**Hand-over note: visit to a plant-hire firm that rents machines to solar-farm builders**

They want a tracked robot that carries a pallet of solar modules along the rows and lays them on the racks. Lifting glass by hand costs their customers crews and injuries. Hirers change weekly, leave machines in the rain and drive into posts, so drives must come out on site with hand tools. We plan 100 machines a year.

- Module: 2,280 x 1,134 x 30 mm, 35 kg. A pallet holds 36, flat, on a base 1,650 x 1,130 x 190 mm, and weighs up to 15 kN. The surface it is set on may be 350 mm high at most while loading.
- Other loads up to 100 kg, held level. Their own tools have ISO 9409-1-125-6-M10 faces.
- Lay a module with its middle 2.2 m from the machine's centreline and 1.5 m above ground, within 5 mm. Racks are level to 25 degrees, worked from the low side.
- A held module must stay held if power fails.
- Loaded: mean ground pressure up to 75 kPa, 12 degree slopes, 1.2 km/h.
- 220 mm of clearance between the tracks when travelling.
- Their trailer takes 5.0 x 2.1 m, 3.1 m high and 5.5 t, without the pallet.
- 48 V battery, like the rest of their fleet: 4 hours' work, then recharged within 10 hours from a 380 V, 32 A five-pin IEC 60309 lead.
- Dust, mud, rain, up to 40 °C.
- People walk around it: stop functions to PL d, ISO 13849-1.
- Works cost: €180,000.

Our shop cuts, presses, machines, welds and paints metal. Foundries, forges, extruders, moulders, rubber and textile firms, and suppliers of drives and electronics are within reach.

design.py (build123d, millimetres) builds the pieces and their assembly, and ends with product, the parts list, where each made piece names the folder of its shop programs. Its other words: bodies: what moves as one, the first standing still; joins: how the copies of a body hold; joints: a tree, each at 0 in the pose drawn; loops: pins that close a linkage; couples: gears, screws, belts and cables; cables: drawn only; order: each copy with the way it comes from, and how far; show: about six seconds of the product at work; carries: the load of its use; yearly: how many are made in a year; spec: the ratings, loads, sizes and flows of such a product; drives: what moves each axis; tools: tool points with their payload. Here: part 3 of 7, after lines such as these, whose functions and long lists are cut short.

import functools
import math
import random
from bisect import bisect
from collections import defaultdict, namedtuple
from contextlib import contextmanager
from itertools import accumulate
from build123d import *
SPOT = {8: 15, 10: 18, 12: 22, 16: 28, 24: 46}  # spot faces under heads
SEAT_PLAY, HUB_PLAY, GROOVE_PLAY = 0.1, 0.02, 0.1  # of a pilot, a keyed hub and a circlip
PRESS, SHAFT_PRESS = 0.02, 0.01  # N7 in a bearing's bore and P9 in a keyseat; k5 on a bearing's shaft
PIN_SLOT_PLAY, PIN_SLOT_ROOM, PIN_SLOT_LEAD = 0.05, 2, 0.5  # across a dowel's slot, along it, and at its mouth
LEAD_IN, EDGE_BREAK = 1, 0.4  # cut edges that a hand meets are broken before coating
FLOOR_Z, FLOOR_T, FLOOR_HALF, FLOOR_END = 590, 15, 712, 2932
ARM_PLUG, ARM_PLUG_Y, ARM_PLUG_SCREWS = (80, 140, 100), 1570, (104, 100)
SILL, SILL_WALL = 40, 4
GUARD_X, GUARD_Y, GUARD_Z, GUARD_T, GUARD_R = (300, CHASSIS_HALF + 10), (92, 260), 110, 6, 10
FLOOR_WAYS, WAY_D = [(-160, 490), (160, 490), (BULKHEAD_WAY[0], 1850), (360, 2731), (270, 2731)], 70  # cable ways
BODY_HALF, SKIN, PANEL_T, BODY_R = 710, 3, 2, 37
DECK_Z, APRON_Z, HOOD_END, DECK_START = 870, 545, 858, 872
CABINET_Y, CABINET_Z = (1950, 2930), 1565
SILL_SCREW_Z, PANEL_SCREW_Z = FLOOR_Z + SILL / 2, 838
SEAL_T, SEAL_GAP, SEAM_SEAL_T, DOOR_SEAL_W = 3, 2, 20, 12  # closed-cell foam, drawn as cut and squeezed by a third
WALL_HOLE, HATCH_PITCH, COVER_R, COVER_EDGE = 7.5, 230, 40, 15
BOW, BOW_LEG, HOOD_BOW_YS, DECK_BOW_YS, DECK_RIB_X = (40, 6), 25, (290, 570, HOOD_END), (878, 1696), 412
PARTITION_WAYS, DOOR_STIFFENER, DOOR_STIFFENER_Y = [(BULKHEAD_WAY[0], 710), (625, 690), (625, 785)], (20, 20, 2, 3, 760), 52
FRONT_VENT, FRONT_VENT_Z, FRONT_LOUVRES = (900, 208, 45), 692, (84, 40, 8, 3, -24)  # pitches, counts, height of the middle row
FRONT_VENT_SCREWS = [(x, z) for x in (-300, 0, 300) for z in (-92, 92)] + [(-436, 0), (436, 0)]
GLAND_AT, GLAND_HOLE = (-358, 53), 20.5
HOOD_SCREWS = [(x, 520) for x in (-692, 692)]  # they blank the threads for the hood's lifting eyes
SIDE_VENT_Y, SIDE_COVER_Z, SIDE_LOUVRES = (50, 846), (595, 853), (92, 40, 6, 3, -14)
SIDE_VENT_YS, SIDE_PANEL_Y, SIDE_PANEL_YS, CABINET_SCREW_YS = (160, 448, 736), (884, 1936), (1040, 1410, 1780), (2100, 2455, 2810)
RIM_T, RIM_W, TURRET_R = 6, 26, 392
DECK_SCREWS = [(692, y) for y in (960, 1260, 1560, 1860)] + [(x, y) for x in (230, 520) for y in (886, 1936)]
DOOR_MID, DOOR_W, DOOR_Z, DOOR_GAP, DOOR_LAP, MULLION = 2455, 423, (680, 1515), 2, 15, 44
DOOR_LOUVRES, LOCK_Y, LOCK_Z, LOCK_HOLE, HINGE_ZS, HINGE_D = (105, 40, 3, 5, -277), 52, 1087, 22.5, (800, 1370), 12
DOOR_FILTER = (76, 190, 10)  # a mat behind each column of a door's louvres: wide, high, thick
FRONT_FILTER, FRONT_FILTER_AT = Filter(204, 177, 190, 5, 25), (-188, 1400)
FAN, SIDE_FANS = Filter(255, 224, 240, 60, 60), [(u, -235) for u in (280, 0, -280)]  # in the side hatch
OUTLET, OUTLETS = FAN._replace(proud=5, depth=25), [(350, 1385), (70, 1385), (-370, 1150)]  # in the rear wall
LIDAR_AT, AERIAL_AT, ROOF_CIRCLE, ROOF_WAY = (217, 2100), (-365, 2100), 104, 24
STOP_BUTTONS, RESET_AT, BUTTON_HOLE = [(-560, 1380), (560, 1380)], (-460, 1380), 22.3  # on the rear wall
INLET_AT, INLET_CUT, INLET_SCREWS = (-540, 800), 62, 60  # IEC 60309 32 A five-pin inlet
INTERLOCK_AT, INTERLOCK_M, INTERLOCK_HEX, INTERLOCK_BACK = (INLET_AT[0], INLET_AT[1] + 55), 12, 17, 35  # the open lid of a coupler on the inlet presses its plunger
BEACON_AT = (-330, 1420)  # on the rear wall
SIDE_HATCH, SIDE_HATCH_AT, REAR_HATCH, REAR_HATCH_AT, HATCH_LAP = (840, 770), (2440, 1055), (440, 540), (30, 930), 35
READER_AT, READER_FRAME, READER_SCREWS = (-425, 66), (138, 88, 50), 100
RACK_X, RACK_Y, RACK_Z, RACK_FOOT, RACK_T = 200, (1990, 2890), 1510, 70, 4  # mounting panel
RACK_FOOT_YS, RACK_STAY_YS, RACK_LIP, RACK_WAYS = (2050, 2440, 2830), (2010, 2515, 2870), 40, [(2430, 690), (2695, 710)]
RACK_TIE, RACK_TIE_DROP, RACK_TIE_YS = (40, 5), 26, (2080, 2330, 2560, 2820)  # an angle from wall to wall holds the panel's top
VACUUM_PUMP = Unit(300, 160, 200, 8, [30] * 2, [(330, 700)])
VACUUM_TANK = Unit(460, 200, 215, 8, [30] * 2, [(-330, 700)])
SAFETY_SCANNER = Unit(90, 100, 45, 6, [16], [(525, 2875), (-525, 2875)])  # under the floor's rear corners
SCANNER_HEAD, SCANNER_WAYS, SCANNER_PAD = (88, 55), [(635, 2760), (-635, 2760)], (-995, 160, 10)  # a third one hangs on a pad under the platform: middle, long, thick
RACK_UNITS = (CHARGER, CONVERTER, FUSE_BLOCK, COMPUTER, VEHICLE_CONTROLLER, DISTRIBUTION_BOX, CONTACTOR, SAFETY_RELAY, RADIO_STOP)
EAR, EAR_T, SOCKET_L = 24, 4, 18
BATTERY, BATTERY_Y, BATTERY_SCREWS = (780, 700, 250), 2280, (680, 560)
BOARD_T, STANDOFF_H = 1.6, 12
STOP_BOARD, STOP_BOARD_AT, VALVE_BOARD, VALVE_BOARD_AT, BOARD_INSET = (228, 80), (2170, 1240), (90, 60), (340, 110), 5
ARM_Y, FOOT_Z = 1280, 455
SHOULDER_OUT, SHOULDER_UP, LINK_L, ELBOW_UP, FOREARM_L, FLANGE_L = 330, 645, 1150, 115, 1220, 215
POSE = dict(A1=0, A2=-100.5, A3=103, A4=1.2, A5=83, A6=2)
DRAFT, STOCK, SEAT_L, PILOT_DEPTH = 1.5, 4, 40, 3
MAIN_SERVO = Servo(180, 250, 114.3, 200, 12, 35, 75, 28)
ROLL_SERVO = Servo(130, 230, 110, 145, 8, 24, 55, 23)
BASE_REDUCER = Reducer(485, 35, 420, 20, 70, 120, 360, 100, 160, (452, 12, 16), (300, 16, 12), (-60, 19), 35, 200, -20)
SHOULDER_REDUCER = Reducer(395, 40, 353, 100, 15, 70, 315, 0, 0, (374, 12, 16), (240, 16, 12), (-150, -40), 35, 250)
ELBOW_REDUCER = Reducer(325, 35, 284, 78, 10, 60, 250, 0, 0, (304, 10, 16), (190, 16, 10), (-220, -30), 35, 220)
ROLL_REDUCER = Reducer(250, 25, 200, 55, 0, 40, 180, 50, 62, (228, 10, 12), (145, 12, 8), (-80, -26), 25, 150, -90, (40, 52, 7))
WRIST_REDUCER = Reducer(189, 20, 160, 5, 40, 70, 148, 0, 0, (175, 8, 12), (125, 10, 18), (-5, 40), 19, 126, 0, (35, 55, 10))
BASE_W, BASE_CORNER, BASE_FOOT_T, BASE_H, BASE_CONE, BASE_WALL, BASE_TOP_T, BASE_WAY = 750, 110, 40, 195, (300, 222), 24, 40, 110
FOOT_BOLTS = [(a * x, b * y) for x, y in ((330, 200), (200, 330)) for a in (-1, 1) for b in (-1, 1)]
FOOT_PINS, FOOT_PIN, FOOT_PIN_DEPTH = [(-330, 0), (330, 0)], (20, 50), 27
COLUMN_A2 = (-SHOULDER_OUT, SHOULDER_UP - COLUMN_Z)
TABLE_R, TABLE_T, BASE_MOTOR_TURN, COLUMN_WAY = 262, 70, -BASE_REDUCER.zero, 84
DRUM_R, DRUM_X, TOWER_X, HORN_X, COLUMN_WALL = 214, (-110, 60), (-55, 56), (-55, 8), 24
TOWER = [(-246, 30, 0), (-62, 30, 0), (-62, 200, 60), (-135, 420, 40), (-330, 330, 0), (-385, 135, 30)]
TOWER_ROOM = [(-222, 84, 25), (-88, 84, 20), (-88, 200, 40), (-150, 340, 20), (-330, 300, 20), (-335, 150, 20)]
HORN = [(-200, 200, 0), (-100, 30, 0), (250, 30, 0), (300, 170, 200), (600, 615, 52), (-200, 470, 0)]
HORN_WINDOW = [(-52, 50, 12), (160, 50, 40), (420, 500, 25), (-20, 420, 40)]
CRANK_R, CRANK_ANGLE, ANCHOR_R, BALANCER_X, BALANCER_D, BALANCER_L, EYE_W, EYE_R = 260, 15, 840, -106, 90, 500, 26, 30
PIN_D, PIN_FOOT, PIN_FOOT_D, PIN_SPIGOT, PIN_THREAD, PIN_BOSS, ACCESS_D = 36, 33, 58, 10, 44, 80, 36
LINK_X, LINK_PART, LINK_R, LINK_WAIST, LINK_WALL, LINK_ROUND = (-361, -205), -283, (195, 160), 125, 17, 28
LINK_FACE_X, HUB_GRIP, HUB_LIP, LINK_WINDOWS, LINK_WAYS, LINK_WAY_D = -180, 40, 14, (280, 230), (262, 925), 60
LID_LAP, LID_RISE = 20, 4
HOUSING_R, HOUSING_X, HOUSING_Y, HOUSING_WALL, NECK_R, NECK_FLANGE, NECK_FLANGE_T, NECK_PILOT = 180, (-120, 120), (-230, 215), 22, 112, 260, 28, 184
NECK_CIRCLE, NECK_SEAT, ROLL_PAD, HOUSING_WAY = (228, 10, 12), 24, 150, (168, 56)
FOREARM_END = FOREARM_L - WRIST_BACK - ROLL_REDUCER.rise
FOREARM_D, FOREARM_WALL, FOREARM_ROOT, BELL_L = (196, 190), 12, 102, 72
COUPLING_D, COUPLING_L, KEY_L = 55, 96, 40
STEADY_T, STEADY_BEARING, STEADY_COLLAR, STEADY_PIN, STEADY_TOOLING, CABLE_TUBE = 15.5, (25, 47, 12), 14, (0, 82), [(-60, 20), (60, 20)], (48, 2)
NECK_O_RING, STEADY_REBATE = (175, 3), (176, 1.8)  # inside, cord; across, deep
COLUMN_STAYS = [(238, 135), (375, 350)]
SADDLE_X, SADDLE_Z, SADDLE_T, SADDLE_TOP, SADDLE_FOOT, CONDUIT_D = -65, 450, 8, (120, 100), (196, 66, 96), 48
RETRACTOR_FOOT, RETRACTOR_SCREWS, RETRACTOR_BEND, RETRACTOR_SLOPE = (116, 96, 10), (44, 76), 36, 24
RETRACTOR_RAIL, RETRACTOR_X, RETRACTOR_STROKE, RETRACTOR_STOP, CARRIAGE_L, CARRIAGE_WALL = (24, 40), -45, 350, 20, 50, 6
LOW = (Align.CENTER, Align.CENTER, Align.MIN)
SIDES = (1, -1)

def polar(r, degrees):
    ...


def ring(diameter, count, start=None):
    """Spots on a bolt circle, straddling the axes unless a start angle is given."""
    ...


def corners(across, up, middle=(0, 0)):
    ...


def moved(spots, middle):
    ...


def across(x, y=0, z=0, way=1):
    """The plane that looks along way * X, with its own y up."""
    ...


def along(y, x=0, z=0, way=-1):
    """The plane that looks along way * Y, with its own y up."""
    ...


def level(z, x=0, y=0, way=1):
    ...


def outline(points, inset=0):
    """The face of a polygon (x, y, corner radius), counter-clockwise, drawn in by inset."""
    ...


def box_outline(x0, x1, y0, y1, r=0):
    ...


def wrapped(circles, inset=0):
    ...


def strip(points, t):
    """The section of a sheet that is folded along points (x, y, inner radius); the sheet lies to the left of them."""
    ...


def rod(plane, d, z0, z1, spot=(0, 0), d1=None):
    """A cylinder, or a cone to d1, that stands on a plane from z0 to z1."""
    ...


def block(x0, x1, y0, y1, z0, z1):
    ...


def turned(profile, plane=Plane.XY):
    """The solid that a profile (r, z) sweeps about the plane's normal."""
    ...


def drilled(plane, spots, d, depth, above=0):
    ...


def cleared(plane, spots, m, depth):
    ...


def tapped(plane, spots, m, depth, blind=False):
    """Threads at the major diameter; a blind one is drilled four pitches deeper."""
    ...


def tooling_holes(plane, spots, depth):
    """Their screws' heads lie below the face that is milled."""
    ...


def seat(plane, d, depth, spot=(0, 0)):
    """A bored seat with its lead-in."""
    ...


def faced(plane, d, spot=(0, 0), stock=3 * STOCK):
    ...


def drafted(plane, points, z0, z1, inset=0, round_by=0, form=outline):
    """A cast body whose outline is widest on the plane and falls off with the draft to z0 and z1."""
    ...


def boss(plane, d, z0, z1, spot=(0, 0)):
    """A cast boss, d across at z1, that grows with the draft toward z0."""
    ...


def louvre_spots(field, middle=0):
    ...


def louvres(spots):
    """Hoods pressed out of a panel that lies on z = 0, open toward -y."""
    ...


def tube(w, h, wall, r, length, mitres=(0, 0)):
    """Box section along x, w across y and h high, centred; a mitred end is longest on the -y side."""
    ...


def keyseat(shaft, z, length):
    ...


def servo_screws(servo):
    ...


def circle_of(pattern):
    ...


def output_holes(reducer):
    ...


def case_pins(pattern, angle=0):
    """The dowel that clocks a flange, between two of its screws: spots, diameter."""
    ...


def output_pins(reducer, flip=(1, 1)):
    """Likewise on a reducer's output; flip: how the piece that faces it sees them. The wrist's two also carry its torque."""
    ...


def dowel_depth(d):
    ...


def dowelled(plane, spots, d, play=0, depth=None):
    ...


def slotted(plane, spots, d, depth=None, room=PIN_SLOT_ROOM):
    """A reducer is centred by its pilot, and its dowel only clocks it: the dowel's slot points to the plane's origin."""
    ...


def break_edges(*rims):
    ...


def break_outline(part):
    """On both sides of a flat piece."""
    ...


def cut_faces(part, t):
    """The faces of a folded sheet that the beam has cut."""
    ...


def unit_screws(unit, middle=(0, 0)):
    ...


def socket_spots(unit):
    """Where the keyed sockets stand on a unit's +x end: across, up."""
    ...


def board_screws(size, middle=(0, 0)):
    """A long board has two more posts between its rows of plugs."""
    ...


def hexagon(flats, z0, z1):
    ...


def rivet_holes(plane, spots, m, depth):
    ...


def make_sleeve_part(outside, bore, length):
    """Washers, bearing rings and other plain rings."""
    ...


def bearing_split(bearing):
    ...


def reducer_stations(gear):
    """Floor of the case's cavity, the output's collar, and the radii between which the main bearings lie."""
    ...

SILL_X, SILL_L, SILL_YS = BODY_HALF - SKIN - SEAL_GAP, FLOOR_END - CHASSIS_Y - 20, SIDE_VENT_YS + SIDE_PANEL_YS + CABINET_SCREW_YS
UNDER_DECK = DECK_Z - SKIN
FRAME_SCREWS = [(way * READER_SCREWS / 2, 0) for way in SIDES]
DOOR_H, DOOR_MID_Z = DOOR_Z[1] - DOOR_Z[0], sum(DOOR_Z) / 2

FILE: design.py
def make_hood(broken=True):
    front, top = along(0, z=FRONT_VENT_Z), level(DECK_Z)
    with BuildPart() as part:
        extrude(Plane.YZ * strip([(HOOD_END, DECK_Z), (0, DECK_Z, BODY_R), (0, APRON_Z)], SKIN), BODY_HALF, both=True)
        if broken:
            break_edges(*cut_faces(part, SKIN))
        extrude(front * box_outline(-400, 400, -72, 72, 30), -SKIN, mode=Mode.SUBTRACT)
        rivet_holes(front, FRONT_VENT_SCREWS, 6, SKIN)
        rivet_holes(top, moved(FRAME_SCREWS, READER_AT) + HOOD_SCREWS, 6, SKIN)
    return part.part


def wall_nuts(span, ys):
    """Along a side cover's top, and in the middle of each end."""
    return [(y, PANEL_SCREW_Z) for y in ys] + [(y + way * COVER_EDGE, sum(SIDE_COVER_Z) / 2) for y, way in zip(span, SIDES)]

def side_opening(span, ys):
    """The service opening behind a side cover, and the cover's screws."""
    extrude(box_outline(ys[0] - 10, ys[-1] + 10, SILL_SCREW_Z + 35, PANEL_SCREW_Z - 25, 25), SKIN, mode=Mode.SUBTRACT)
    drilled(level(SKIN), [(y, SILL_SCREW_Z) for y in ys], WALL_HOLE, SKIN)
    rivet_holes(level(SKIN), wall_nuts(span, ys), 6, SKIN)


def make_hood_side():
    with BuildPart() as part:
        extrude(outline([(SKIN, APRON_Z), (60, APRON_Z, 10), (110, FLOOR_Z, 10), (HOOD_END, FLOOR_Z), (HOOD_END, UNDER_DECK), (SKIN, UNDER_DECK, BODY_R)]), SKIN)
        side_opening(SIDE_VENT_Y, SIDE_VENT_YS)
    return part.part


def side_cover_screws(span, ys):
    return [(y - sum(span) / 2, z - sum(SIDE_COVER_Z) / 2) for y, z in wall_nuts(span, ys) + [(y, SILL_SCREW_Z) for y in ys]]


def make_front_vent():
    with BuildPart() as part:
        with BuildSketch():
            RectangleRounded(*FRONT_VENT)
        extrude(amount=PANEL_T)
        break_outline(part)
        cleared(level(PANEL_T), FRONT_VENT_SCREWS, 6, PANEL_T)
        drilled(level(PANEL_T), [GLAND_AT], GLAND_HOLE, PANEL_T)
        louvres(louvre_spots(FRONT_LOUVRES))
    return part.part


SIDE_VENT = (SIDE_VENT_Y[1] - SIDE_VENT_Y[0], SIDE_COVER_Z[1] - SIDE_COVER_Z[0], COVER_R)


def make_side_vent():
    with BuildPart() as part:
        with BuildSketch():
            RectangleRounded(*SIDE_VENT)
        extrude(amount=PANEL_T)
        break_outline(part)
        cleared(level(PANEL_T), side_cover_screws(SIDE_VENT_Y, SIDE_VENT_YS), 6, PANEL_T)
        louvres(louvre_spots(SIDE_LOUVRES))
    return part.part


def make_side_panel():
    with BuildPart() as part:
        with BuildSketch():
            RectangleRounded(SIDE_PANEL_Y[1] - SIDE_PANEL_Y[0], *SIDE_VENT[1:])
        extrude(amount=PANEL_T)
        break_outline(part)
        cleared(level(PANEL_T), side_cover_screws(SIDE_PANEL_Y, SIDE_PANEL_YS), 6, PANEL_T)
    return part.part


def body_side():
    front, rear, top = CABINET_Y[0] + SKIN, CABINET_Y[1] - SKIN, CABINET_Z - SKIN
    extrude(outline([(DECK_START, FLOOR_Z), (rear, FLOOR_Z), (rear, top, BODY_R), (front, top, BODY_R), (front, UNDER_DECK), (DECK_START, UNDER_DECK)]), SKIN)
    side_opening(SIDE_PANEL_Y, SIDE_PANEL_YS)
    drilled(level(SKIN), [(y, SILL_SCREW_Z) for y in CABINET_SCREW_YS], WALL_HOLE, SKIN)


def make_right_body_side():
    with BuildPart() as part:
        body_side()
        for way in SIDES:
            ys = sorted(DOOR_MID + way * y for y in (MULLION / 2, DOOR_W + DOOR_GAP - DOOR_LAP))
            extrude(box_outline(*ys, DOOR_Z[0] + DOOR_LAP, DOOR_Z[1] - DOOR_LAP, 10), SKIN, mode=Mode.SUBTRACT)
    return part.part


def hatch_screws(size):
    w, h = (side / 2 + HATCH_LAP - 15 for side in size)
    columns, rows = (math.ceil(2 * half / HATCH_PITCH) for half in (w, h))
    return [(round(w * (2 * i / columns - 1)), round(h * (2 * j / rows - 1))) for i in range(columns + 1) for j in range(rows + 1) if i in (0, columns) or j in (0, rows)]


def hatch_opening(plane, size):
    extrude(plane * box_outline(-size[0] / 2, size[0] / 2, -size[1] / 2, size[1] / 2, 25), -SKIN, mode=Mode.SUBTRACT)
    rivet_holes(plane, hatch_screws(size), 6, SKIN)


def filter_screws(size):
    return corners(size.screws, size.screws)


def filter_opening(plane, size):
    extrude(plane * box_outline(*(-size.cut / 2, size.cut / 2) * 2, 12), -SKIN, mode=Mode.SUBTRACT)
    rivet_holes(plane, filter_screws(size), 5, SKIN)


def make_hatch(size, fans=()):
    with BuildPart() as part:
        with BuildSketch():
            RectangleRounded(size[0] + 2 * HATCH_LAP, size[1] + 2 * HATCH_LAP, 20)
        extrude(amount=PANEL_T)
        break_outline(part)
        cleared(level(PANEL_T), hatch_screws(size), 6, PANEL_T)
        for spot in fans:
            filter_opening(level(PANEL_T, *spot), FAN)
    return part.part


def make_hatch_seal(size):
    with BuildPart() as part:
        with BuildSketch():
            RectangleRounded(size[0] + 2 * HATCH_LAP - 4, size[1] + 2 * HATCH_LAP - 4, 18)
            RectangleRounded(*size, 25, mode=Mode.SUBTRACT)
        extrude(amount=SEAL_T)
        cleared(level(SEAL_T), hatch_screws(size), 6, SEAL_T)
    return part.part


def make_roof_seal():
    with BuildPart() as part:
        Cylinder(ROOF_CIRCLE / 2 + 10, SEAL_T, align=LOW)
        drilled(level(SEAL_T), [(0, 0)], ROOF_WAY + 1, SEAL_T)
        cleared(level(SEAL_T), ring(ROOF_CIRCLE, 4), 5, SEAL_T)
    return part.part


def portal(foot):
    """A bow across the body, with a leg down each side."""
    half = BODY_HALF - SKIN
    right = [(half - BOW_LEG, UNDER_DECK - BOW[0], 25), (half - BOW_LEG, foot), (half, foot), (half, UNDER_DECK)]
    return outline(right + [(-x, *rest) for x, *rest in reversed(right)])


def make_bow():
    """Carries a fitter who stands on hood or deck."""
    with BuildPart() as part:
        extrude(portal(FLOOR_Z + SILL + RIM_T + 2), BOW[1])
    return part.part


def make_seam_seal():
    with BuildPart() as part:
        extrude(portal(FLOOR_Z + SILL), SEAM_SEAL_T)
    return part.part


DECK_RIB_L = DECK_BOW_YS[1] - BOW[1] - DECK_BOW_YS[0]


def make_deck_rib():
    with BuildPart() as part:
        Box(BOW[1], DECK_RIB_L, BOW[0])
    return part.part


def make_partition():
    """Shuts the cabinet off from the arm's bay; like the walls, it stands on the floor in a bead of sealant."""
    half, sill, top = BODY_HALF - SKIN, SILL_X - SILL - SEAL_GAP, FLOOR_Z + SILL + 1
    right = [(sill, FLOOR_Z), (sill, top), (half, top), (half, UNDER_DECK - RIM_T)]
    with BuildPart() as part:
        extrude(outline(right + [(-x, z) for x, z in reversed(right)]), SKIN)
        drilled(level(SKIN), PARTITION_WAYS, WAY_D, SKIN)
    return part.part


def make_left_body_side():
    with BuildPart() as part:
        body_side()
        hatch_opening(level(SKIN, *SIDE_HATCH_AT), SIDE_HATCH)
    return part.part


def on_rear_wall(u=0, z=0):
    return along(CABINET_Y[1], -u, z, 1)


FILTERS = [("Front outlet filter", FRONT_FILTER, along(CABINET_Y[0], *FRONT_FILTER_AT)), *(("Outlet filter", OUTLET, on_rear_wall(*spot)) for spot in OUTLETS)]


CABINET_ARCH = [(CABINET_Y[1], FLOOR_Z), (CABINET_Y[1], CABINET_Z, BODY_R), (CABINET_Y[0], CABINET_Z, BODY_R), (CABINET_Y[0], UNDER_DECK)]


def make_cabinet_shell(broken=True):
    roof, back = level(CABINET_Z), on_rear_wall()
    with BuildPart() as part:
        extrude(Plane.YZ * strip(CABINET_ARCH, SKIN), BODY_HALF, both=True)
        if broken:
            break_edges(*part.faces().filter_by(Axis.X))
        for _, size, place in FILTERS:
            filter_opening(place, size)
        for wall, middle in ((roof, LIDAR_AT), (roof, AERIAL_AT), (back, BEACON_AT)):
            drilled(wall, [middle], ROOF_WAY + 1, SKIN)
            rivet_holes(wall, moved(ring(ROOF_CIRCLE, 4), middle), 5, SKIN)
        drilled(back, [*STOP_BUTTONS, RESET_AT], BUTTON_HOLE, SKIN)
        drilled(back, [INLET_AT], INLET_CUT, SKIN)
        drilled(back, [INTERLOCK_AT], INTERLOCK_M + 0.5, SKIN)
        rivet_holes(back, corners(INLET_SCREWS, INLET_SCREWS, INLET_AT), 5, SKIN)
        hatch_opening(on_rear_wall(*REAR_HATCH_AT), REAR_HATCH)
    return part.part


def deck_screws():
    return [(way * x, y) for way in SIDES for x, y in DECK_SCREWS]


def make_deck_rim():
    half = BODY_HALF - SKIN
    with BuildPart() as part:
        with BuildSketch():
            add(box_outline(-half, half, DECK_START, CABINET_Y[0] + SKIN))
            for way in SIDES:
                for x0, x1, front in ((DECK_RIB_X + 15, half - RIM_W - 6, DECK_START + RIM_W), (20, DECK_RIB_X - 15, DECK_BOW_YS[1] + 15)):
                    add(box_outline(*sorted((way * x0, way * x1)), front, CABINET_Y[0] - RIM_W - 4, 30), mode=Mode.SUBTRACT)
            with Locations((0, ARM_Y)):
                Circle(TURRET_R, mode=Mode.SUBTRACT)
                RectangleRounded(BASE_W + 10, BASE_W + 10, BASE_CORNER, mode=Mode.SUBTRACT)  # the arm's base goes in here
        extrude(amount=RIM_T)
        tapped(level(RIM_T), deck_screws(), 6, RIM_T)
    return part.part


def make_deck_half():
    with BuildPart() as part:
        with BuildSketch():
            add(box_outline(0.5, BODY_HALF, DECK_START, CABINET_Y[0] - 1))
            with Locations((0, ARM_Y)):
                Circle(TURRET_R, mode=Mode.SUBTRACT)
        extrude(amount=SKIN)
        break_outline(part)
        cleared(level(SKIN), DECK_SCREWS, 6, SKIN)
    return part.part


DOOR = (DOOR_W, DOOR_H, 8)


def lock_spot(hand):
    """hand: -1 for the front door, 1 for the rear one."""
    return hand * (LOCK_Y - DOOR_GAP - DOOR_W / 2), LOCK_Z - DOOR_MID_Z


def make_door(hand):
    with BuildPart() as part:
        with BuildSketch():
            RectangleRounded(*DOOR)
        extrude(amount=PANEL_T)
        break_outline(part)
        drilled(level(PANEL_T), [lock_spot(hand)], LOCK_HOLE, PANEL_T)
        louvres(louvre_spots(DOOR_LOUVRES))
    return part.part


DOOR_SEAL_LS = (DOOR_H - 2 * SEAL_GAP, DOOR_W - 2 * (SEAL_GAP + DOOR_SEAL_W))  # up each side, and between these at each end


def make_door_seal(length):
    with BuildPart() as part:
        Box(length, DOOR_SEAL_W, SEAL_T, align=LOW)
    return part.part


def make_door_stiffener():
    return tube(*DOOR_STIFFENER)


def make_door_filter():
    with BuildPart() as part:
        Box(*DOOR_FILTER, align=LOW)
    return part.part


HINGE_X = SEAL_GAP + PANEL_T + HINGE_D / 2 + 0.5


def make_hinge_half(moving):
    """A weld-on hinge about z; the wall lies at x = -HINGE_X, the door toward +y."""
    with BuildPart() as part:
        if moving:
            add([rod(Plane.XY, HINGE_D, -14.8, 14.8), block(SEAL_GAP + PANEL_T - HINGE_X, -2, 0, 22, -14.8, 14.8)])
            Hole(3.05)
        else:
            add([rod(Plane.XY, HINGE_D, way * 15, way * 30) for way in SIDES] + [block(-HINGE_X, -2, -22, -3, way * 15, way * 30) for way in SIDES])
            add([rod(Plane.XY, 6, -15, 15), block(-HINGE_X, 2 - HINGE_X, -22, -10, -15, 15)])
    return part.part


def make_lock_case():
    with BuildPart() as part:
        extrude(box_outline(-14, 14, -80, 30, 8), 5)
        add(rod(Plane.XY, LOCK_HOLE - 0.5, -PANEL_T - SKIN + 0.5, 0))
        Hole(5.05)
    return part.part


def make_lock_nut():
    with BuildPart() as part:
        add(rod(Plane.XY, 30, -PANEL_T - SKIN + 0.5, -PANEL_T))
        Hole(LOCK_HOLE / 2 - 0.25)
    return part.part


TONGUE_SEAT, TONGUE_T, TONGUE_RAMP = -PANEL_T - SEAL_GAP - SKIN, 4, 2.5


def make_lock_handle():
    with BuildPart() as part:
        extrude(level(5.2) * box_outline(-10, 10, -72, 14, 7), 8)
        add(rod(Plane.XY, 10, TONGUE_SEAT, 6))
        tapped(level(TONGUE_SEAT, way=-1), [(0, 0)], 5, 9)
    return part.part


def make_lock_tongue():
    blade, ramp = level(-TONGUE_RAMP) * box_outline(-10, 44, -10, 10, 6), 60  # the ramp draws the door onto its seal
    with BuildPart() as part:
        extrude(blade, TONGUE_RAMP - TONGUE_T)
        extrude(blade, TONGUE_RAMP, taper=ramp)
        cleared(Plane.XY, [(0, 0)], 5, TONGUE_T)
    return part.part


def make_sensor_frame():
    w, h, d = READER_FRAME
    with BuildPart() as part:
        extrude(Plane.XZ * strip([(-w / 2, h), (-w / 2, 0, SKIN), (w / 2, 0, SKIN), (w / 2, h)], SKIN), d / 2, both=True)
        cleared(level(SKIN), FRAME_SCREWS, 6, SKIN)
        for way in SIDES:
            cleared(across(way * w / 2, z=h - 30, way=way), [(0, -12), (0, 12)], 5, SKIN)
    return part.part


def make_code_reader():
    w, h, d = READER_FRAME[0] / 2 - SKIN, READER_FRAME[1], READER_FRAME[2] / 2
    with BuildPart() as part:
        add([block(-w, w, -d, d, h - 5, h), block(-32, 32, -d, d, h - 58, h), *(block(way * w, way * (w - 8), -d, d, h - 52, h) for way in SIDES)])
        add(rod(along(-d, z=h - 32), 34, 0, 12))
        drilled(along(-d - 12, z=h - 32), [(0, 0)], 26, 4)
        for way in SIDES:
            tapped(across(way * w, z=h - 30, way=way), [(0, -12), (0, 12)], 5, 8)
    return part.part


def tie_screws():
    return [(y, RACK_Z - RACK_TIE_DROP) for y in RACK_TIE_YS]


RACK_TIE_Y = (CABINET_Y[0] + SKIN, CABINET_Y[1] - SKIN)


def make_panel_tie():
    leg, t = RACK_TIE
    with BuildPart() as part:
        extrude(across(RACK_TIE_Y[0]) * outline([(0, 0), (leg, 0), (leg, t), (t, t), (t, leg), (0, leg)]), RACK_TIE_Y[1] - RACK_TIE_Y[0])
        cleared(along(0), [(y, RACK_TIE_DROP) for y in RACK_TIE_YS], 6, t)
    return part.part


def make_mounting_panel():
    face = across(RACK_X)
    with BuildPart() as part:
        extrude(along(RACK_Y[1]) * strip([(RACK_X - RACK_FOOT, FLOOR_Z), (RACK_X, FLOOR_Z, GUARD_R), (RACK_X, RACK_Z, GUARD_R), (RACK_X - RACK_LIP, RACK_Z)], RACK_T), RACK_Y[1] - RACK_Y[0], dir=(0, -1, 0))
        cleared(level(FLOOR_Z + RACK_T), [(RACK_X - RACK_FOOT / 2, y) for y in RACK_FOOT_YS], 8, RACK_T)
        drilled(face, RACK_WAYS, WAY_D, RACK_T)
        for unit in RACK_UNITS:
            rivet_holes(face, [spot for middle in unit.at for spot in unit_screws(unit, middle)], unit.screw, RACK_T)
        rivet_holes(face, tie_screws(), 6, RACK_T)
        tapped(face, board_screws(STOP_BOARD, STOP_BOARD_AT), 4, RACK_T)
    return part.part


def make_panel_stay():
    back, low, high, relief = RACK_X - RACK_T, FLOOR_Z + RACK_T, RACK_Z - RACK_T, 2 * GUARD_R
    with BuildPart() as part:
        extrude(outline([(RACK_X - RACK_FOOT, low), (back - relief, low), (back, low + relief), (back, high - relief), (back - relief, high), (RACK_X - RACK_LIP, high)]), RACK_T)
    return part.part


# ================================================================ bought electrics, sensors and vacuum plant
def foot_and_sockets(unit):
    extrude(box_outline(-unit.l / 2 - EAR, unit.l / 2 + EAR, -unit.w / 2, unit.w / 2, 5), EAR_T)
    cleared(level(EAR_T), unit_screws(unit), unit.screw, EAR_T)
    add([rod(across(unit.l / 2), d, -0.2 * unit.l, SOCKET_L, spot) for d, spot in zip(unit.sockets, socket_spots(unit))])


def make_finned_unit(unit):
    fins = int(unit.w // 18)
    with BuildPart() as part:
        extrude(box_outline(-unit.l / 2, unit.l / 2, -unit.w / 2, unit.w / 2, 4), unit.h)
        add([block(-unit.l, unit.l, y - 4, y + 4, 0.84 * unit.h, unit.h) for y in ((k - (fins - 1) / 2) * 16 for k in range(fins))], mode=Mode.SUBTRACT)
        foot_and_sockets(unit)
    return part.part


def make_cased_unit(unit):
    """A sheet case with a lid, and two round fan guards in its -y side."""
    with BuildPart() as part:
        extrude(box_outline(-unit.l / 2, unit.l / 2, -unit.w / 2, unit.w / 2, 4), 0.92 * unit.h)
        extrude(box_outline(2 - unit.l / 2, unit.l / 2 - 2, 2 - unit.w / 2, unit.w / 2 - 2, 4), unit.h)
        drilled(along(-unit.w / 2), [(way * unit.l / 4, unit.h / 2) for way in SIDES], min(0.4 * unit.l, 0.6 * unit.h), 3)
        foot_and_sockets(unit)
    return part.part


def make_vacuum_pump():
    unit = VACUUM_PUMP
    axis = across(0, z=unit.h - unit.w / 2)
    with BuildPart() as part:
        add([rod(axis, 0.8 * unit.w, -unit.l / 2, 0), rod(axis, unit.w, 0, unit.l / 2), block(-0.4 * unit.l, 0.4 * unit.l, -45, 45, 0, unit.h / 2)])
        add(rod(Plane.XY, 60, unit.h - 20, unit.h + 40, (unit.l / 4, 0)))  # inlet filter
        foot_and_sockets(unit)
    return part.part


def make_vacuum_tank():
    unit = VACUUM_TANK
    with BuildPart() as part:
        add(rod(across(0, z=unit.h - unit.w / 2), unit.w, -unit.l / 2, unit.l / 2))
        fillet(part.edges().filter_by(GeomType.CIRCLE), 45)
        add([block(way * 120, way * 150, -70, 70, 0, 60) for way in SIDES])
        foot_and_sockets(unit)
    return part.part


BATTERY_SOCKETS = [along(BATTERY[1] / 2 + SOCKET_L, x, 110, 1) for x in (FLOOR_WAYS[3][0], FLOOR_WAYS[4][0], 200)]  # plus, minus and CAN, behind the tub's cover


def make_battery():
    w, l, h = BATTERY
    with BuildPart() as part:
        extrude(box_outline(-w / 2, w / 2, -l / 2, l / 2, 12), h - 20)
        extrude(level(h - 20) * box_outline(-w / 2 - 6, w / 2 + 6, -l / 2 - 6, l / 2 + 6, 16), 20)
        add([rod(plug, d, -SOCKET_L, 0) for plug, d in zip(BATTERY_SOCKETS, (36, 36, 16))])
        for x in (-260, 60):
            add(block(x - 70, x + 70, l / 2, l / 2 + 45, 100, 116) - block(x - 56, x + 56, l / 2, l / 2 + 33, 100, 116))  # handle
        tapped(level(0, way=-1), corners(*BATTERY_SCREWS), 12, 24)
    return part.part


def make_arm_connector():
    """Socket and plug as mated: the vehicle's loom ends at one side, the arm's own at the other."""
    w, l, h = ARM_PLUG
    with BuildPart() as part:
        extrude(box_outline(-w / 2, w / 2, -l / 2, l / 2, 6), h)
        extrude(box_outline(-w / 2 - EAR, w / 2 + EAR, -l / 2, l / 2, 5), EAR_T)
        add(block(-w / 2 - 5, w / 2 + 5, -8, 8, h / 2, h + 5))  # locking lever
        cleared(level(EAR_T), corners(*ARM_PLUG_SCREWS), 8, EAR_T)
    return part.part


def make_filter(size):
    """A louvred frame with its mat; a fan's stands proud as a rain hood."""
    half, body, slot = size.grille / 2, size.cut / 2 - 1, size.cut / 2 - 7
    rows = int(slot // 15)
    with BuildPart() as part:
        extrude(box_outline(-half, half, -half, half, 5), 5)
        extrude(level(size.proud) * box_outline(-body, body, -body, body, 12), -size.proud - size.depth)
        add([block(-slot, slot, 15 * k - 5, 15 * k + 5, size.proud - 11, size.proud) for k in range(-rows, rows + 1)], mode=Mode.SUBTRACT)
        drilled(level(-size.depth, way=-1), [(0, 0)], 2 * slot, 8)
        cleared(level(5), filter_screws(size), 5, 5)
    return part.part


def roof_foot():
    Cylinder(ROOF_CIRCLE / 2 + 8, EAR_T, align=LOW)
    add(rod(Plane.XY, ROOF_WAY - 6, -SOCKET_L, 0))
    cleared(level(EAR_T), ring(ROOF_CIRCLE, 4), 5, EAR_T)


def make_lidar():
    with BuildPart() as part:
        add(turned([(0, 0), (30, 0), (30, 22), (45, 22), (45, 42), (43, 44), (43, 78), (45, 80), (45, 92), (42, 95), (0, 95)]))
        roof_foot()
    return part.part


def make_aerial():
    with BuildPart() as part:
        add(turned([(0, 0), (44, 0), (44, 36), (40, 47), (28, 55), (0, 58)]))
        roof_foot()
    return part.part


def make_beacon():
    with BuildPart() as part:
        add(turned([(0, 0), (44, 0), (44, 14), (41, 14), (39, 32), (30, 38), (0, 40)]))
        roof_foot()
    return part.part


def make_safety_scanner():
    unit, (d, high) = SAFETY_SCANNER, SCANNER_HEAD
    top = unit.h + high
    with BuildPart() as part:
        extrude(box_outline(-unit.l / 2, unit.l / 2, -unit.w / 2, unit.w / 2, 12), unit.h)
        add(turned([(0, unit.h), (d / 2 - 10, unit.h), (d / 2 - 2, top - 10), (d / 2, top - 10), (d / 2, top - 3), (d / 2 - 3, top), (0, top)]))
        foot_and_sockets(unit)
    return part.part


def make_charging_inlet():
    with BuildPart() as part:
        extrude(box_outline(-38, 38, -38, 38, 6), 5)
        add(turned([(0, -40), (29, -40), (29, 5), (32, 5), (32, 20), (0, 20)]))
        cleared(level(5), corners(INLET_SCREWS, INLET_SCREWS), 5, 5)
    return part.part


def make_interlock_switch():
    with BuildPart() as part:
        add([hexagon(INTERLOCK_HEX, 0, 6), rod(Plane.XY, INTERLOCK_M, -INTERLOCK_BACK, 14), rod(Plane.XY, 7, 14, 20)])
        fillet(part.edges().group_by(Axis.Z)[-1], 2)
    return part.part


def make_stop_button():
    with BuildPart() as part:
        add(turned([(0, -13), (11, -13), (11, 0), (14.7, 0), (14.7, 11), (9, 11), (9, 20), (20, 20), (20, 30), (16, 36), (9, 39), (0, 39)]))
    return part.part


def make_reset_button():
    with BuildPart() as part:
        add(turned([(0, -13), (11, -13), (11, 0), (14.7, 0), (14.7, 11), (11.5, 11), (11.5, 9), (0, 9)]))
    return part.part


def make_stop_contacts():
    with BuildPart() as part:
        add([rod(Plane.XY, 29, -19, -SKIN), block(-10, 10, -19, 19, -47, -19)])
        add(rod(Plane.XY, 22, -13, 0), mode=Mode.SUBTRACT)
    return part.part


def make_gland(thread, body, length):
    """A cable gland or barrel sensor whose thread points to -z."""
    with BuildPart() as part:
        add([hexagon(body, 0, 6), rod(Plane.XY, body - 2, 6, length), rod(Plane.XY, thread, -14, 0)])
        chamfer(part.edges().group_by(Axis.Z)[-1], 3)
        if thread < 25:
            Hole(4.1)
    return part.part


def make_gland_nut(thread, body):
    with BuildPart() as part:
        add(hexagon(body, 0, 6))
        Hole(thread / 2)
    return part.part


def make_board(size):
    with BuildPart() as part:
        with BuildSketch():
            Rectangle(*size)
        extrude(amount=BOARD_T)
        drilled(level(BOARD_T), board_screws(size), 4.3, BOARD_T)
    return part.part


# ================================================================ arm castings; each blank is the pattern's body and the cores
def rectangle(u0, u1, v0, v1, r=0):
    return [(u0, v0, r), (u1, v0, r), (u1, v1, r), (u0, v1, r)]


def draft_over(length):
    return length * math.tan(math.radians(DRAFT))


PRINT = 50  # a core's length beyond the casting
BASE_CEILING = BASE_H - BASE_TOP_T
BASE_SLOT = (level(BASE_H), *output_pins(BASE_REDUCER, (1, -1)))
BASE_TOOLING, TABLE_TOOLING, DRUM_TOOLING = corners(600, 600) + corners(200, 670), ring(492, 4, 55), ring(250, 8)
LINK_TOOLING, CHEEK_TOOLING, HEAD_TOOLING = corners(120, 440, (0, LINK_L / 2)), corners(196, 144, (224, 0)) + corners(140, 166, (136, 0)), corners(64, 120)


def base_blank():
    (foot_r, top_r), top = BASE_CONE, BASE_H + PILOT_DEPTH + STOCK
    body = drafted(level(-STOCK), rectangle(*(-BASE_W / 2, BASE_W / 2) * 2, BASE_CORNER), 0, STOCK + BASE_FOOT_T + 2)
    body += turned([(0, 0), (foot_r + 8, 0), (foot_r + 6, BASE_FOOT_T + 2), (foot_r - 4, BASE_FOOT_T + 9), (top_r + 4, top - 8), (top_r - 6, top), (0, top)])
    mouth, ceiling = foot_r - BASE_WALL, BASE_CEILING - 2
    core = turned([(0, -PRINT), (mouth, -PRINT), (mouth + 2, -STOCK), (mouth, BASE_FOOT_T), (top_r - 14, ceiling - 14), (top_r - 30, ceiling), (BASE_WAY / 2 + 5, ceiling), (BASE_WAY / 2, ceiling + 5), (BASE_WAY / 2 - 3, top + PRINT), (0, top + PRINT)])
    return body, [core]


def make_arm_base():
    body, cores = base_blank()
    with BuildPart() as part:
        add(body)
        add(cores, mode=Mode.SUBTRACT)
        faced(level(0, way=-1), 2 * BASE_W)
        faced(level(BASE_H + PILOT_DEPTH), BASE_W)
        seat(level(BASE_H + PILOT_DEPTH), BASE_REDUCER.out + SEAT_PLAY, PILOT_DEPTH)
        drilled(level(BASE_CEILING - 4, way=-1), output_holes(BASE_REDUCER), SPOT[16], 4)
        cleared(level(BASE_H), output_holes(BASE_REDUCER), 16, BASE_TOP_T)
        slotted(*BASE_SLOT)
        drilled(level(BASE_FOOT_T + 4), FOOT_BOLTS, SPOT[24], 4)
        cleared(level(BASE_FOOT_T), FOOT_BOLTS, 24, BASE_FOOT_T)
        dowelled(level(0, way=-1), FOOT_PINS, FOOT_PIN[0], SEAT_PLAY, FOOT_PIN_DEPTH)
        tooling_holes(level(0, way=-1), BASE_TOOLING, BASE_FOOT_T + 4)
    return part.part


ANCHOR = moved([polar(ANCHOR_R, CRANK_ANGLE)], COLUMN_A2)[0]
ANCHOR_X = BALANCER_X + EYE_W / 2 + PIN_FOOT
CRANK, CRANK_X = polar(CRANK_R, CRANK_ANGLE), BALANCER_X - EYE_W / 2 - PIN_FOOT
CRANK_ACCESS = moved([polar(CRANK_R, CRANK_ANGLE + POSE["A2"] + 90)], COLUMN_A2)[0]  # for the screw of the crank pin
BASE_DRIVE = Plane((0, 0, 0), (*polar(1, BASE_MOTOR_TURN), 0), (0, 0, -1))  # the reducer, on the column's foot
BASE_MOTOR_SEAT = Plane((*polar(BASE_REDUCER.offset, BASE_MOTOR_TURN), TABLE_T), BASE_DRIVE.x_dir, (0, 0, 1))


def drum(r, xs, spot, bore, wall):
    """A joint's barrel along x and its core: open for the reducer on the left, and for the motor's pilot on the right."""
    left, right, axis = xs[0] - STOCK, xs[1] + STOCK, across(0, *spot)
    body = turned([(0, left), (r - draft_over(-left), left), (r, 0), (r - draft_over(right), right - 10), (r - 12, right), (0, right)], axis)
    mouth, room, neck = bore / 2 - STOCK, r - wall, MAIN_SERVO.pilot / 2 - STOCK
    core = turned([(0, left - PRINT), (mouth - 2, left - PRINT), (mouth, xs[0] + SEAT_L - 4), (room - 2, xs[0] + SEAT_L + 10), (room, 0), (room - 1, xs[1] - wall - 14), (room - 14, xs[1] - wall), (neck + 5, xs[1] - wall), (neck, xs[1] - wall + 5), (neck - 2, right + PRINT), (0, right + PRINT)], axis)
    return body, core


def drum_seats(r, xs, spot, gear):
    left, right = across(xs[0], *spot, way=-1), across(xs[1], *spot)
    faced(left, 2 * r + 4)
    faced(right, 2 * r + 4)
    seat(left, gear.body + SEAT_PLAY, SEAT_L + 6)
    tapped(left, circle_of(gear.case), gear.case[1], 2 * gear.case[1], blind=True)
    slotted(left, *case_pins(gear.case))
    seat(right, MAIN_SERVO.pilot + SEAT_PLAY, SEAT_L)
    tapped(right, servo_screws(MAIN_SERVO), MAIN_SERVO.screw, SEAT_L)


def column_blank():
    barrel, core = drum(DRUM_R, DRUM_X, COLUMN_A2, SHOULDER_REDUCER.body, COLUMN_WALL)
    rise = 2 + draft_over(TABLE_R)
    table = rod(Plane.XY, 2 * TABLE_R, -STOCK, TABLE_T + 20) & drafted(Plane.YZ, rectangle(-2 * TABLE_R, 2 * TABLE_R, -PRINT, TABLE_T + rise), -TABLE_R - 5, TABLE_R + 5)
    window = Solid.make_loft([across(x) * outline(HORN_WINDOW, -draft_over(abs(x))).outer_wire() for x in (HORN_X[0] - 1, 0, HORN_X[1] + 1)], True)
    horn = drafted(Plane.YZ, HORN, *HORN_X) - window
    body = table + barrel + drafted(Plane.YZ, TOWER, *TOWER_X) + horn + boss(Plane.YZ, PIN_BOSS, -20, ANCHOR_X - STOCK, ANCHOR)
    mouth, ceiling = BASE_REDUCER.body / 2 - STOCK, TABLE_T - 30
    under = turned([(0, -PRINT), (TABLE_R + 10, -PRINT), (TABLE_R + 10, -STOCK), (mouth, -STOCK), (mouth, ceiling - 14), (mouth - 14, ceiling), (0, ceiling)])
    return body, [core + drafted(Plane.YZ, TOWER_ROOM, TOWER_X[0] + COLUMN_WALL, TOWER_X[1] - COLUMN_WALL, round_by=10), under]


def pin_seat(plane, spot):
    faced(plane, PIN_BOSS + 8, spot)
    seat(plane, PIN_D + SEAT_PLAY, PIN_SPIGOT + 1, spot)
    tapped(plane, [spot], 20, PIN_THREAD, blind=True)

def make_column():
    body, cores = column_blank()
    foot, half = BASE_DRIVE, MAIN_SERVO.frame / 2 + 4
    with BuildPart() as part:
        add(body)
        add(cores, mode=Mode.SUBTRACT)
        faced(foot, 2 * TABLE_R + 4)
        seat(foot, BASE_REDUCER.body + SEAT_PLAY, BASE_REDUCER.back + 1)
        tapped(foot, circle_of(BASE_REDUCER.case), BASE_REDUCER.case[1], 24, blind=True)
        slotted(foot, *case_pins(BASE_REDUCER.case))
        drilled(foot, [(0, 0)], COLUMN_WAY, TABLE_T + 12)
        drilled(foot, [(BASE_REDUCER.offset, 0)], MAIN_SERVO.pilot + SEAT_PLAY, TABLE_T + 12)
        extrude(BASE_MOTOR_SEAT * box_outline(-half, half + 30, -half, half, 10), 12, mode=Mode.SUBTRACT)
        tapped(BASE_MOTOR_SEAT, servo_screws(MAIN_SERVO), MAIN_SERVO.screw, 24, blind=True)
        cleared(level(TABLE_T + 12), TABLE_TOOLING, 8, TABLE_T + 12)
        tooling_holes(across(DRUM_X[1], *COLUMN_A2), DRUM_TOOLING, SEAT_L)
        drum_seats(DRUM_R, DRUM_X, COLUMN_A2, SHOULDER_REDUCER)
        pin_seat(across(ANCHOR_X, *ANCHOR, way=-1), (0, 0))
        drilled(across(HORN_X[0], way=-1), [(-CRANK_ACCESS[0], CRANK_ACCESS[1])], ACCESS_D, HORN_X[1] - HORN_X[0])
        tapped(across(HORN_X[0], way=-1), [(-y, z) for y, z in COLUMN_STAYS], 10, 20, blind=True)
    return part.part


LINK_CIRCLES = [(0, 0, LINK_R[0]), (*CRANK, PIN_BOSS / 2 + LINK_ROUND), (LINK_WAIST + 610, 660, -600), (0, LINK_L, LINK_R[1]), (-LINK_WAIST - 1000, 620, -1000)]
LINK_HUBS = [(0, SHOULDER_REDUCER, LINK_WINDOWS[0]), (LINK_L, ELBOW_REDUCER, LINK_WINDOWS[1])]
LID_X = LINK_X[0] - LID_RISE
LINK_SLOTS = [(across(LINK_FACE_X, 0, z), *output_pins(gear, (-1, 1))) for z, gear, _ in LINK_HUBS]


def link_blank():
    parting, (outer, inner) = across(LINK_PART), (x - LINK_PART for x in LINK_X)
    body = drafted(parting, LINK_CIRCLES, outer, inner, round_by=LINK_ROUND, form=wrapped)
    core = drafted(parting, LINK_CIRCLES, outer + LINK_WALL, inner - LINK_WALL, LINK_WALL, LINK_ROUND - LINK_WALL, wrapped)
    body += boss(Plane.YZ, PIN_BOSS - 6, LINK_X[1] - 10, CRANK_X + STOCK, CRANK)
    for z, gear, window in LINK_HUBS:
        body += boss(Plane.YZ, gear.out + 2 * HUB_LIP, LINK_X[1] - 30, LINK_FACE_X + PILOT_DEPTH + STOCK, (0, z))
        body += boss(Plane.YZ, window + 2 * LID_LAP, LINK_X[0] + 20, LID_X - STOCK, (0, z))
        core += boss(Plane.YZ, window - 4, LINK_X[0] + LINK_WALL + 5, LID_X - STOCK - PRINT, (0, z))
    for z in LINK_WAYS:
        core += boss(Plane.YZ, LINK_WAY_D, LINK_X[1] - LINK_WALL - 5, LINK_X[1] + PRINT, (0, z))
    return body, [core]


def lid_screws(window):
    return ring(window + LID_LAP, 6)


def make_link_arm():
    body, cores = link_blank()
    with BuildPart() as part:
        add(body)
        add(cores, mode=Mode.SUBTRACT)
        for z, gear, window in LINK_HUBS:
            face, lid = across(LINK_FACE_X + PILOT_DEPTH, 0, z), across(LID_X, 0, z, -1)
            faced(face, gear.out + 2 * HUB_LIP + 4)
            seat(face, gear.out + SEAT_PLAY, PILOT_DEPTH)
            cleared(across(LINK_FACE_X, 0, z), output_holes(gear), 16, HUB_GRIP)
            drilled(across(LINK_FACE_X - HUB_GRIP - 4, 0, z, -1), output_holes(gear), SPOT[16], 4)
            faced(lid, window + 2 * LID_LAP + 4)
            tapped(lid, lid_screws(window), 6, 12, blind=True)
        for slot in LINK_SLOTS:
            slotted(*slot)
        pin_seat(across(CRANK_X, *CRANK), (0, 0))
        cleared(across(LINK_X[1]), LINK_TOOLING, 8, LINK_X[1] - LINK_X[0])
    return part.part


def make_hub_lid(window):
    with BuildPart() as part:
        Cylinder(window / 2 + LID_LAP, SKIN, align=LOW)
        cleared(level(SKIN), lid_screws(window), 6, SKIN)
    return part.part


def make_balancer_pin():
    with BuildPart() as part:
        add(turned(pin_profile()))
    return part.part


def pin_profile():
    r, top = PIN_D / 2, PIN_FOOT + EYE_W
    return [(10.5, -PIN_SPIGOT), (r - LEAD_IN, -PIN_SPIGOT), (r, LEAD_IN - PIN_SPIGOT), (r, 0), (PIN_FOOT_D / 2, 0), (PIN_FOOT_D / 2, 12), (r + 5, PIN_FOOT), (r, PIN_FOOT), (r, top - LEAD_IN), (r - LEAD_IN, top), (10.5, top)]


def balancer_eye(z):
    add(rod(across(0, z=z), 2 * EYE_R, 0.2 - EYE_W / 2, EYE_W / 2 - 0.2))
    drilled(across(EYE_W, z=z), [(0, 0)], PIN_D + 0.08, 2 * EYE_W)


def make_balancer_barrel():
    with BuildPart() as part:
        add([rod(Plane.XY, BALANCER_D, 55, BALANCER_L), block(-12, 12, -20, 20, 0, 55)])
        add([rod(Plane.XY, 70.2, 66, BALANCER_L - 40), rod(Plane.XY, 28.1, 66, BALANCER_L)], mode=Mode.SUBTRACT)
        balancer_eye(0)
    return part.part


def make_balancer_rod():
    piston = 70 - (ANCHOR_R - CRANK_R)
    with BuildPart() as part:
        add([rod(Plane.XY, 28, piston, -40), rod(Plane.XY, 70, piston, piston + 40), block(-12, 12, -16, 16, -45, 0)])
        balancer_eye(0)
    return part.part


ROLL_Z = ELBOW_UP - ROLL_REDUCER.offset


def housing_blank():
    barrel, core = drum(HOUSING_R, HOUSING_X, (0, 0), ELBOW_REDUCER.body, HOUSING_WALL)
    (front, rear), axis, rise = HOUSING_Y, along(0, z=ELBOW_UP, way=1), 2 + draft_over(NECK_FLANGE / 2)
    neck = turned([(0, front - 20), (NECK_FLANGE / 2, front - 20), (NECK_FLANGE / 2, front + NECK_FLANGE_T), (NECK_R, front + NECK_FLANGE_T + 12), (NECK_R, rear + 20), (0, rear + 20)], axis)
    neck &= drafted(Plane.YZ, rectangle(front - rise, rear + rise, -200, 400), -NECK_FLANGE, NECK_FLANGE)
    pad = drafted(Plane.YZ, rectangle(100, rear + rise - 1, ROLL_Z - ROLL_PAD / 2, ROLL_Z + ROLL_PAD / 2), -ROLL_PAD / 2, ROLL_PAD / 2)
    room, mouth = NECK_R - HOUSING_WALL, NECK_PILOT / 2 - STOCK
    core += turned([(0, front - PRINT), (mouth, front - PRINT), (mouth, front + SEAT_L - 10), (room, front + SEAT_L), (room, rear - 38), (room - 10, rear - 28), (0, rear - 26)], axis)
    core += rod(along(0, z=ROLL_Z, way=1), ROLL_SERVO.pilot - 2 * STOCK, 100, rear + PRINT) + rod(along(0, z=HOUSING_WAY[0], way=1), HOUSING_WAY[1], 100, rear + PRINT)
    return barrel + neck + pad, [core]


def make_arm_housing():
    body, cores = housing_blank()
    front, rear = along(HOUSING_Y[0], z=ELBOW_UP), along(HOUSING_Y[1], z=ROLL_Z, way=1)
    with BuildPart() as part:
        add(body)
        add(cores, mode=Mode.SUBTRACT)
        drum_seats(HOUSING_R, HOUSING_X, (0, 0), ELBOW_REDUCER)
        tooling_holes(across(HOUSING_X[1]), DRUM_TOOLING, SEAT_L)
        faced(front, NECK_FLANGE + 4)
        seat(front, NECK_PILOT + SEAT_PLAY, NECK_SEAT)
        dowelled(front, *case_pins(NECK_CIRCLE))
        tapped(front, circle_of(NECK_CIRCLE), NECK_CIRCLE[1], 20, blind=True)
        faced(rear, 2 * NECK_FLANGE)
        seat(rear, ROLL_SERVO.pilot + SEAT_PLAY, 10)
        tapped(rear, servo_screws(ROLL_SERVO), ROLL_SERVO.screw, 16, blind=True)
    return part.part


TUBE_L, SPIGOT_L = FOREARM_END + HOUSING_Y[0], 8
FOREARM_SEAT = ROLL_REDUCER.back + 2
BELL_R, BELL_PIN = ROLL_REDUCER.flange / 2 + 2, case_pins(ROLL_REDUCER.case)[1]
# The roll reducer's dowel lies in a slot that is open to the bell's face and to its rim.
FOREARM_SLOT = (along(-BELL_R, z=TUBE_L), [(0, -dowel_depth(BELL_PIN) / 2)], BELL_PIN, BELL_R - (ROLL_REDUCER.case[0] - BELL_PIN - PIN_SLOT_ROOM) / 2, dowel_depth(BELL_PIN) + 2)
FOREARM_DOWELS = [(level(0, way=-1), *case_pins(NECK_CIRCLE), HUB_PLAY), (level(-SPIGOT_L, *STEADY_PIN, -1), [(0, 0)], 6, HUB_PLAY)]


def forearm_blank():
    flange, bell, (root, waist) = NECK_FLANGE / 2, BELL_R, (d / 2 for d in FOREARM_D)
    rise, neck = 2 + draft_over(flange), TUBE_L - BELL_L
    rear, front = -SPIGOT_L - rise, TUBE_L + rise
    body = turned([(0, rear - 1), (flange, rear - 1), (flange, NECK_FLANGE_T + 1), (root + 6, NECK_FLANGE_T + 9), (root, NECK_FLANGE_T + 18), (waist, neck - 70), (waist + 8, neck - 35), (bell, neck + 20), (bell, front + 1), (0, front + 1)])
    body &= drafted(Plane.YZ, rectangle(-NECK_FLANGE, NECK_FLANGE, rear, front), -flange - 5, flange + 5)
    inside, mouth = waist - FOREARM_WALL, ROLL_REDUCER.body / 2 - STOCK
    core = turned([(0, rear - PRINT), (inside, rear - PRINT), (inside, NECK_FLANGE_T), (root - FOREARM_WALL, NECK_FLANGE_T + 30), (inside, neck - 70), (inside + 4, neck - 25), (mouth, neck + 14), (mouth, front + PRINT), (0, front + PRINT)])
    return body, [core - block(-inside, inside, STEADY_PIN[1] - 10, flange, rear - PRINT, NECK_FLANGE_T - 10)]


def make_forearm():
    body, cores = forearm_blank()
    with BuildPart() as part:
        add(body)
        add(cores, mode=Mode.SUBTRACT)
        faced(level(-SPIGOT_L, way=-1), NECK_FLANGE + 4)
        add(turned([(NECK_PILOT / 2 - LEAD_IN, -SPIGOT_L), (NECK_FLANGE, -SPIGOT_L), (NECK_FLANGE, 0), (NECK_PILOT / 2, 0), (NECK_PILOT / 2, LEAD_IN - SPIGOT_L)]), mode=Mode.SUBTRACT)
        add(turned([(r, NECK_FLANGE_T + z) for r, z in ((FOREARM_ROOT, 0), (NECK_FLANGE, 0), (NECK_FLANGE, 10), (FOREARM_ROOT, 10))]), mode=Mode.SUBTRACT)
        cleared(level(NECK_FLANGE_T), circle_of(NECK_CIRCLE), NECK_CIRCLE[1], NECK_FLANGE_T)
        faced(level(TUBE_L), NECK_FLANGE + 4)
        seat(level(TUBE_L), ROLL_REDUCER.body + SEAT_PLAY, FOREARM_SEAT)
        tapped(level(TUBE_L), circle_of(ROLL_REDUCER.case), ROLL_REDUCER.case[1], 20, blind=True)
        slotted(*FOREARM_SLOT)
        for pins in FOREARM_DOWELS:
            dowelled(*pins)
    return part.part


STEADY_Y, STEADY_AT = HOUSING_Y[0] + NECK_SEAT, (0, -ROLL_REDUCER.offset)
CABLE_TUBE_L = STEADY_Y + FOREARM_END - ROLL_REDUCER.back + 8


def steady_profile():
    r, bore = NECK_PILOT / 2, (CABLE_TUBE[0] + SEAT_PLAY) / 2
    nose, floor = STEADY_REBATE[0] / 2, STEADY_T - STEADY_REBATE[1]
    return [(bore, 0), (r - LEAD_IN, 0), (r, LEAD_IN), (r, floor), (nose, floor), (nose, STEADY_T), (bore + LEAD_IN, STEADY_T), (bore, STEADY_T - LEAD_IN)]


def make_steady_plate():
    """Lies in the arm housing under the forearm's spigot, and carries the roll shaft's bearing and the cables' guard tube."""
    top = level(STEADY_T)
    with BuildPart() as part:
        add(turned(steady_profile()))
        seat(top, STEADY_BEARING[1] - PRESS, STEADY_BEARING[2], STEADY_AT)
        drilled(top, [STEADY_AT], STEADY_BEARING[1] - 5, STEADY_T)
        dowelled(top, [STEADY_PIN], 6)
        cleared(top, STEADY_TOOLING, 8, STEADY_T)
    return part.part


def make_neck_o_ring():
    """Stretched into the steady plate's rebate; the forearm's spigot squeezes it."""
    cord = NECK_O_RING[1]
    with BuildPart() as part:
        Torus((STEADY_REBATE[0] + cord) / 2, cord / 2, align=LOW)
    return part.part


def make_steady_inner_ring():
    bore, _, wide = STEADY_BEARING
    with BuildPart() as part:
        add([rod(Plane.XY, bearing_split(STEADY_BEARING), 0, wide + 2), rod(Plane.XY, bore + 13, wide + 2, wide + STEADY_COLLAR)])
        Hole((bore + HUB_PLAY) / 2)
    return part.part


def make_cable_tube():
    return make_sleeve_part(CABLE_TUBE[0], CABLE_TUBE[0] - 2 * CABLE_TUBE[1], CABLE_TUBE_L)


def saddle_screws():
    return [(x, z + ELBOW_UP) for x, z in circle_of(NECK_CIRCLE) if z > SADDLE_FOOT[1]]


def make_conduit_saddle():
    (foot, low, high), (w, h), top = SADDLE_FOOT, SADDLE_TOP, level(SADDLE_T)
    with BuildPart() as part:
        extrude(outline([(-foot / 2, ELBOW_UP + low, 6), (foot / 2, ELBOW_UP + low, 6), (foot / 2, ELBOW_UP + high, 20), (SADDLE_X + w / 2, SADDLE_Z + h / 2, 10), (SADDLE_X - w / 2, SADDLE_Z + h / 2, 10)]), SADDLE_T)
        cleared(top, saddle_screws(), NECK_CIRCLE[1], SADDLE_T)
        drilled(top, [(SADDLE_X, SADDLE_Z)], CONDUIT_D + 4, SADDLE_T)
        tapped(top, corners(*RETRACTOR_SCREWS, (SADDLE_X, SADDLE_Z)), 6, SADDLE_T)
        drilled(top, [(0, ELBOW_UP)], 2 * FOREARM_ROOT + 2, SADDLE_T)
    return part.part


RETRACTOR_WAY = Plane((0, RETRACTOR_BEND, 0), (1, 0, 0), (0, *polar(1, -RETRACTOR_SLOPE)))  # along the conduit, from its bend behind the saddle; y points down
CARRIAGE_END = RETRACTOR_STOP + RETRACTOR_STROKE + CARRIAGE_L
RETRACTOR_PLUG = along(RETRACTOR_RAIL[1] / 2 + SOCKET_L, RETRACTOR_X, RETRACTOR_STOP / 2, 1)


def on_rail(more, z0, z1):
    w, h = (size / 2 + more for size in RETRACTOR_RAIL)
    return block(RETRACTOR_X - w, RETRACTOR_X + w, -h, h, z0, z1)


def make_retractor_rail():
    """The return spring lies inside it, and the limit switch in its front stop."""
    (w, h, t), foot = RETRACTOR_FOOT, along(RETRACTOR_FOOT[2], way=1)
    with BuildPart() as part:
        add(RETRACTOR_WAY * on_rail(0, -2 * RETRACTOR_BEND, CARRIAGE_END))
        split(bisect_by=foot)
        extrude(foot * box_outline(-w / 2, w / 2, -h / 2, h / 2, 8), -t)
        add([RETRACTOR_WAY * on_rail(CARRIAGE_WALL, z, z + RETRACTOR_STOP) for z in (0, CARRIAGE_END)])
        add(RETRACTOR_WAY * rod(RETRACTOR_PLUG, 12, -SOCKET_L, 0))
        drilled(foot, [(0, 0)], CONDUIT_D + 4, t)
        cleared(foot, corners(*RETRACTOR_SCREWS), 6, t)
    return part.part


def make_retractor_carriage():
    """Its clamp holds the conduit's end."""
    with BuildPart() as part:
        add([on_rail(CARRIAGE_WALL, 0, CARRIAGE_L), rod(Plane.XY, CONDUIT_D + 16, 0, CARRIAGE_L)])
        add([on_rail(SEAT_PLAY, 0, CARRIAGE_L), rod(Plane.XY, CONDUIT_D, 0, CARRIAGE_L)], mode=Mode.SUBTRACT)
    return part.part


ROLL_SHAFT_Y = (HOUSING_Y[1] - ROLL_SERVO.reach - 2, -FOREARM_END - ROLL_REDUCER.sleeve[1] + 8)
ROLL_SHAFT_L = ROLL_SHAFT_Y[0] - ROLL_SHAFT_Y[1]


def shaft_keys(length):
    return [KEY_L / 2 + 3, length - KEY_L / 2 - 3]


def plain_shaft(d, length):
    Cylinder(d / 2, length, align=LOW)
    add([turned([(d / 2 - LEAD_IN, z), (d, z), (d, z + way * (d / 2 + LEAD_IN))]) for z, way in ((0, 1), (length, -1))], mode=Mode.SUBTRACT)


def make_roll_shaft():
    with BuildPart() as part:
        plain_shaft(ROLL_REDUCER.shaft, ROLL_SHAFT_L)
        for z in shaft_keys(ROLL_SHAFT_L):
            keyseat(ROLL_REDUCER.shaft, z, KEY_L)
    return part.part


def input_bearing_zs():
    """One lies behind a lip of the case, and the other on the floor of the output's bore."""
    return [z - WRIST_REDUCER.input_bearing[2] for z in (reducer_stations(WRIST_REDUCER)[0], WRIST_REDUCER.sleeve[1])]
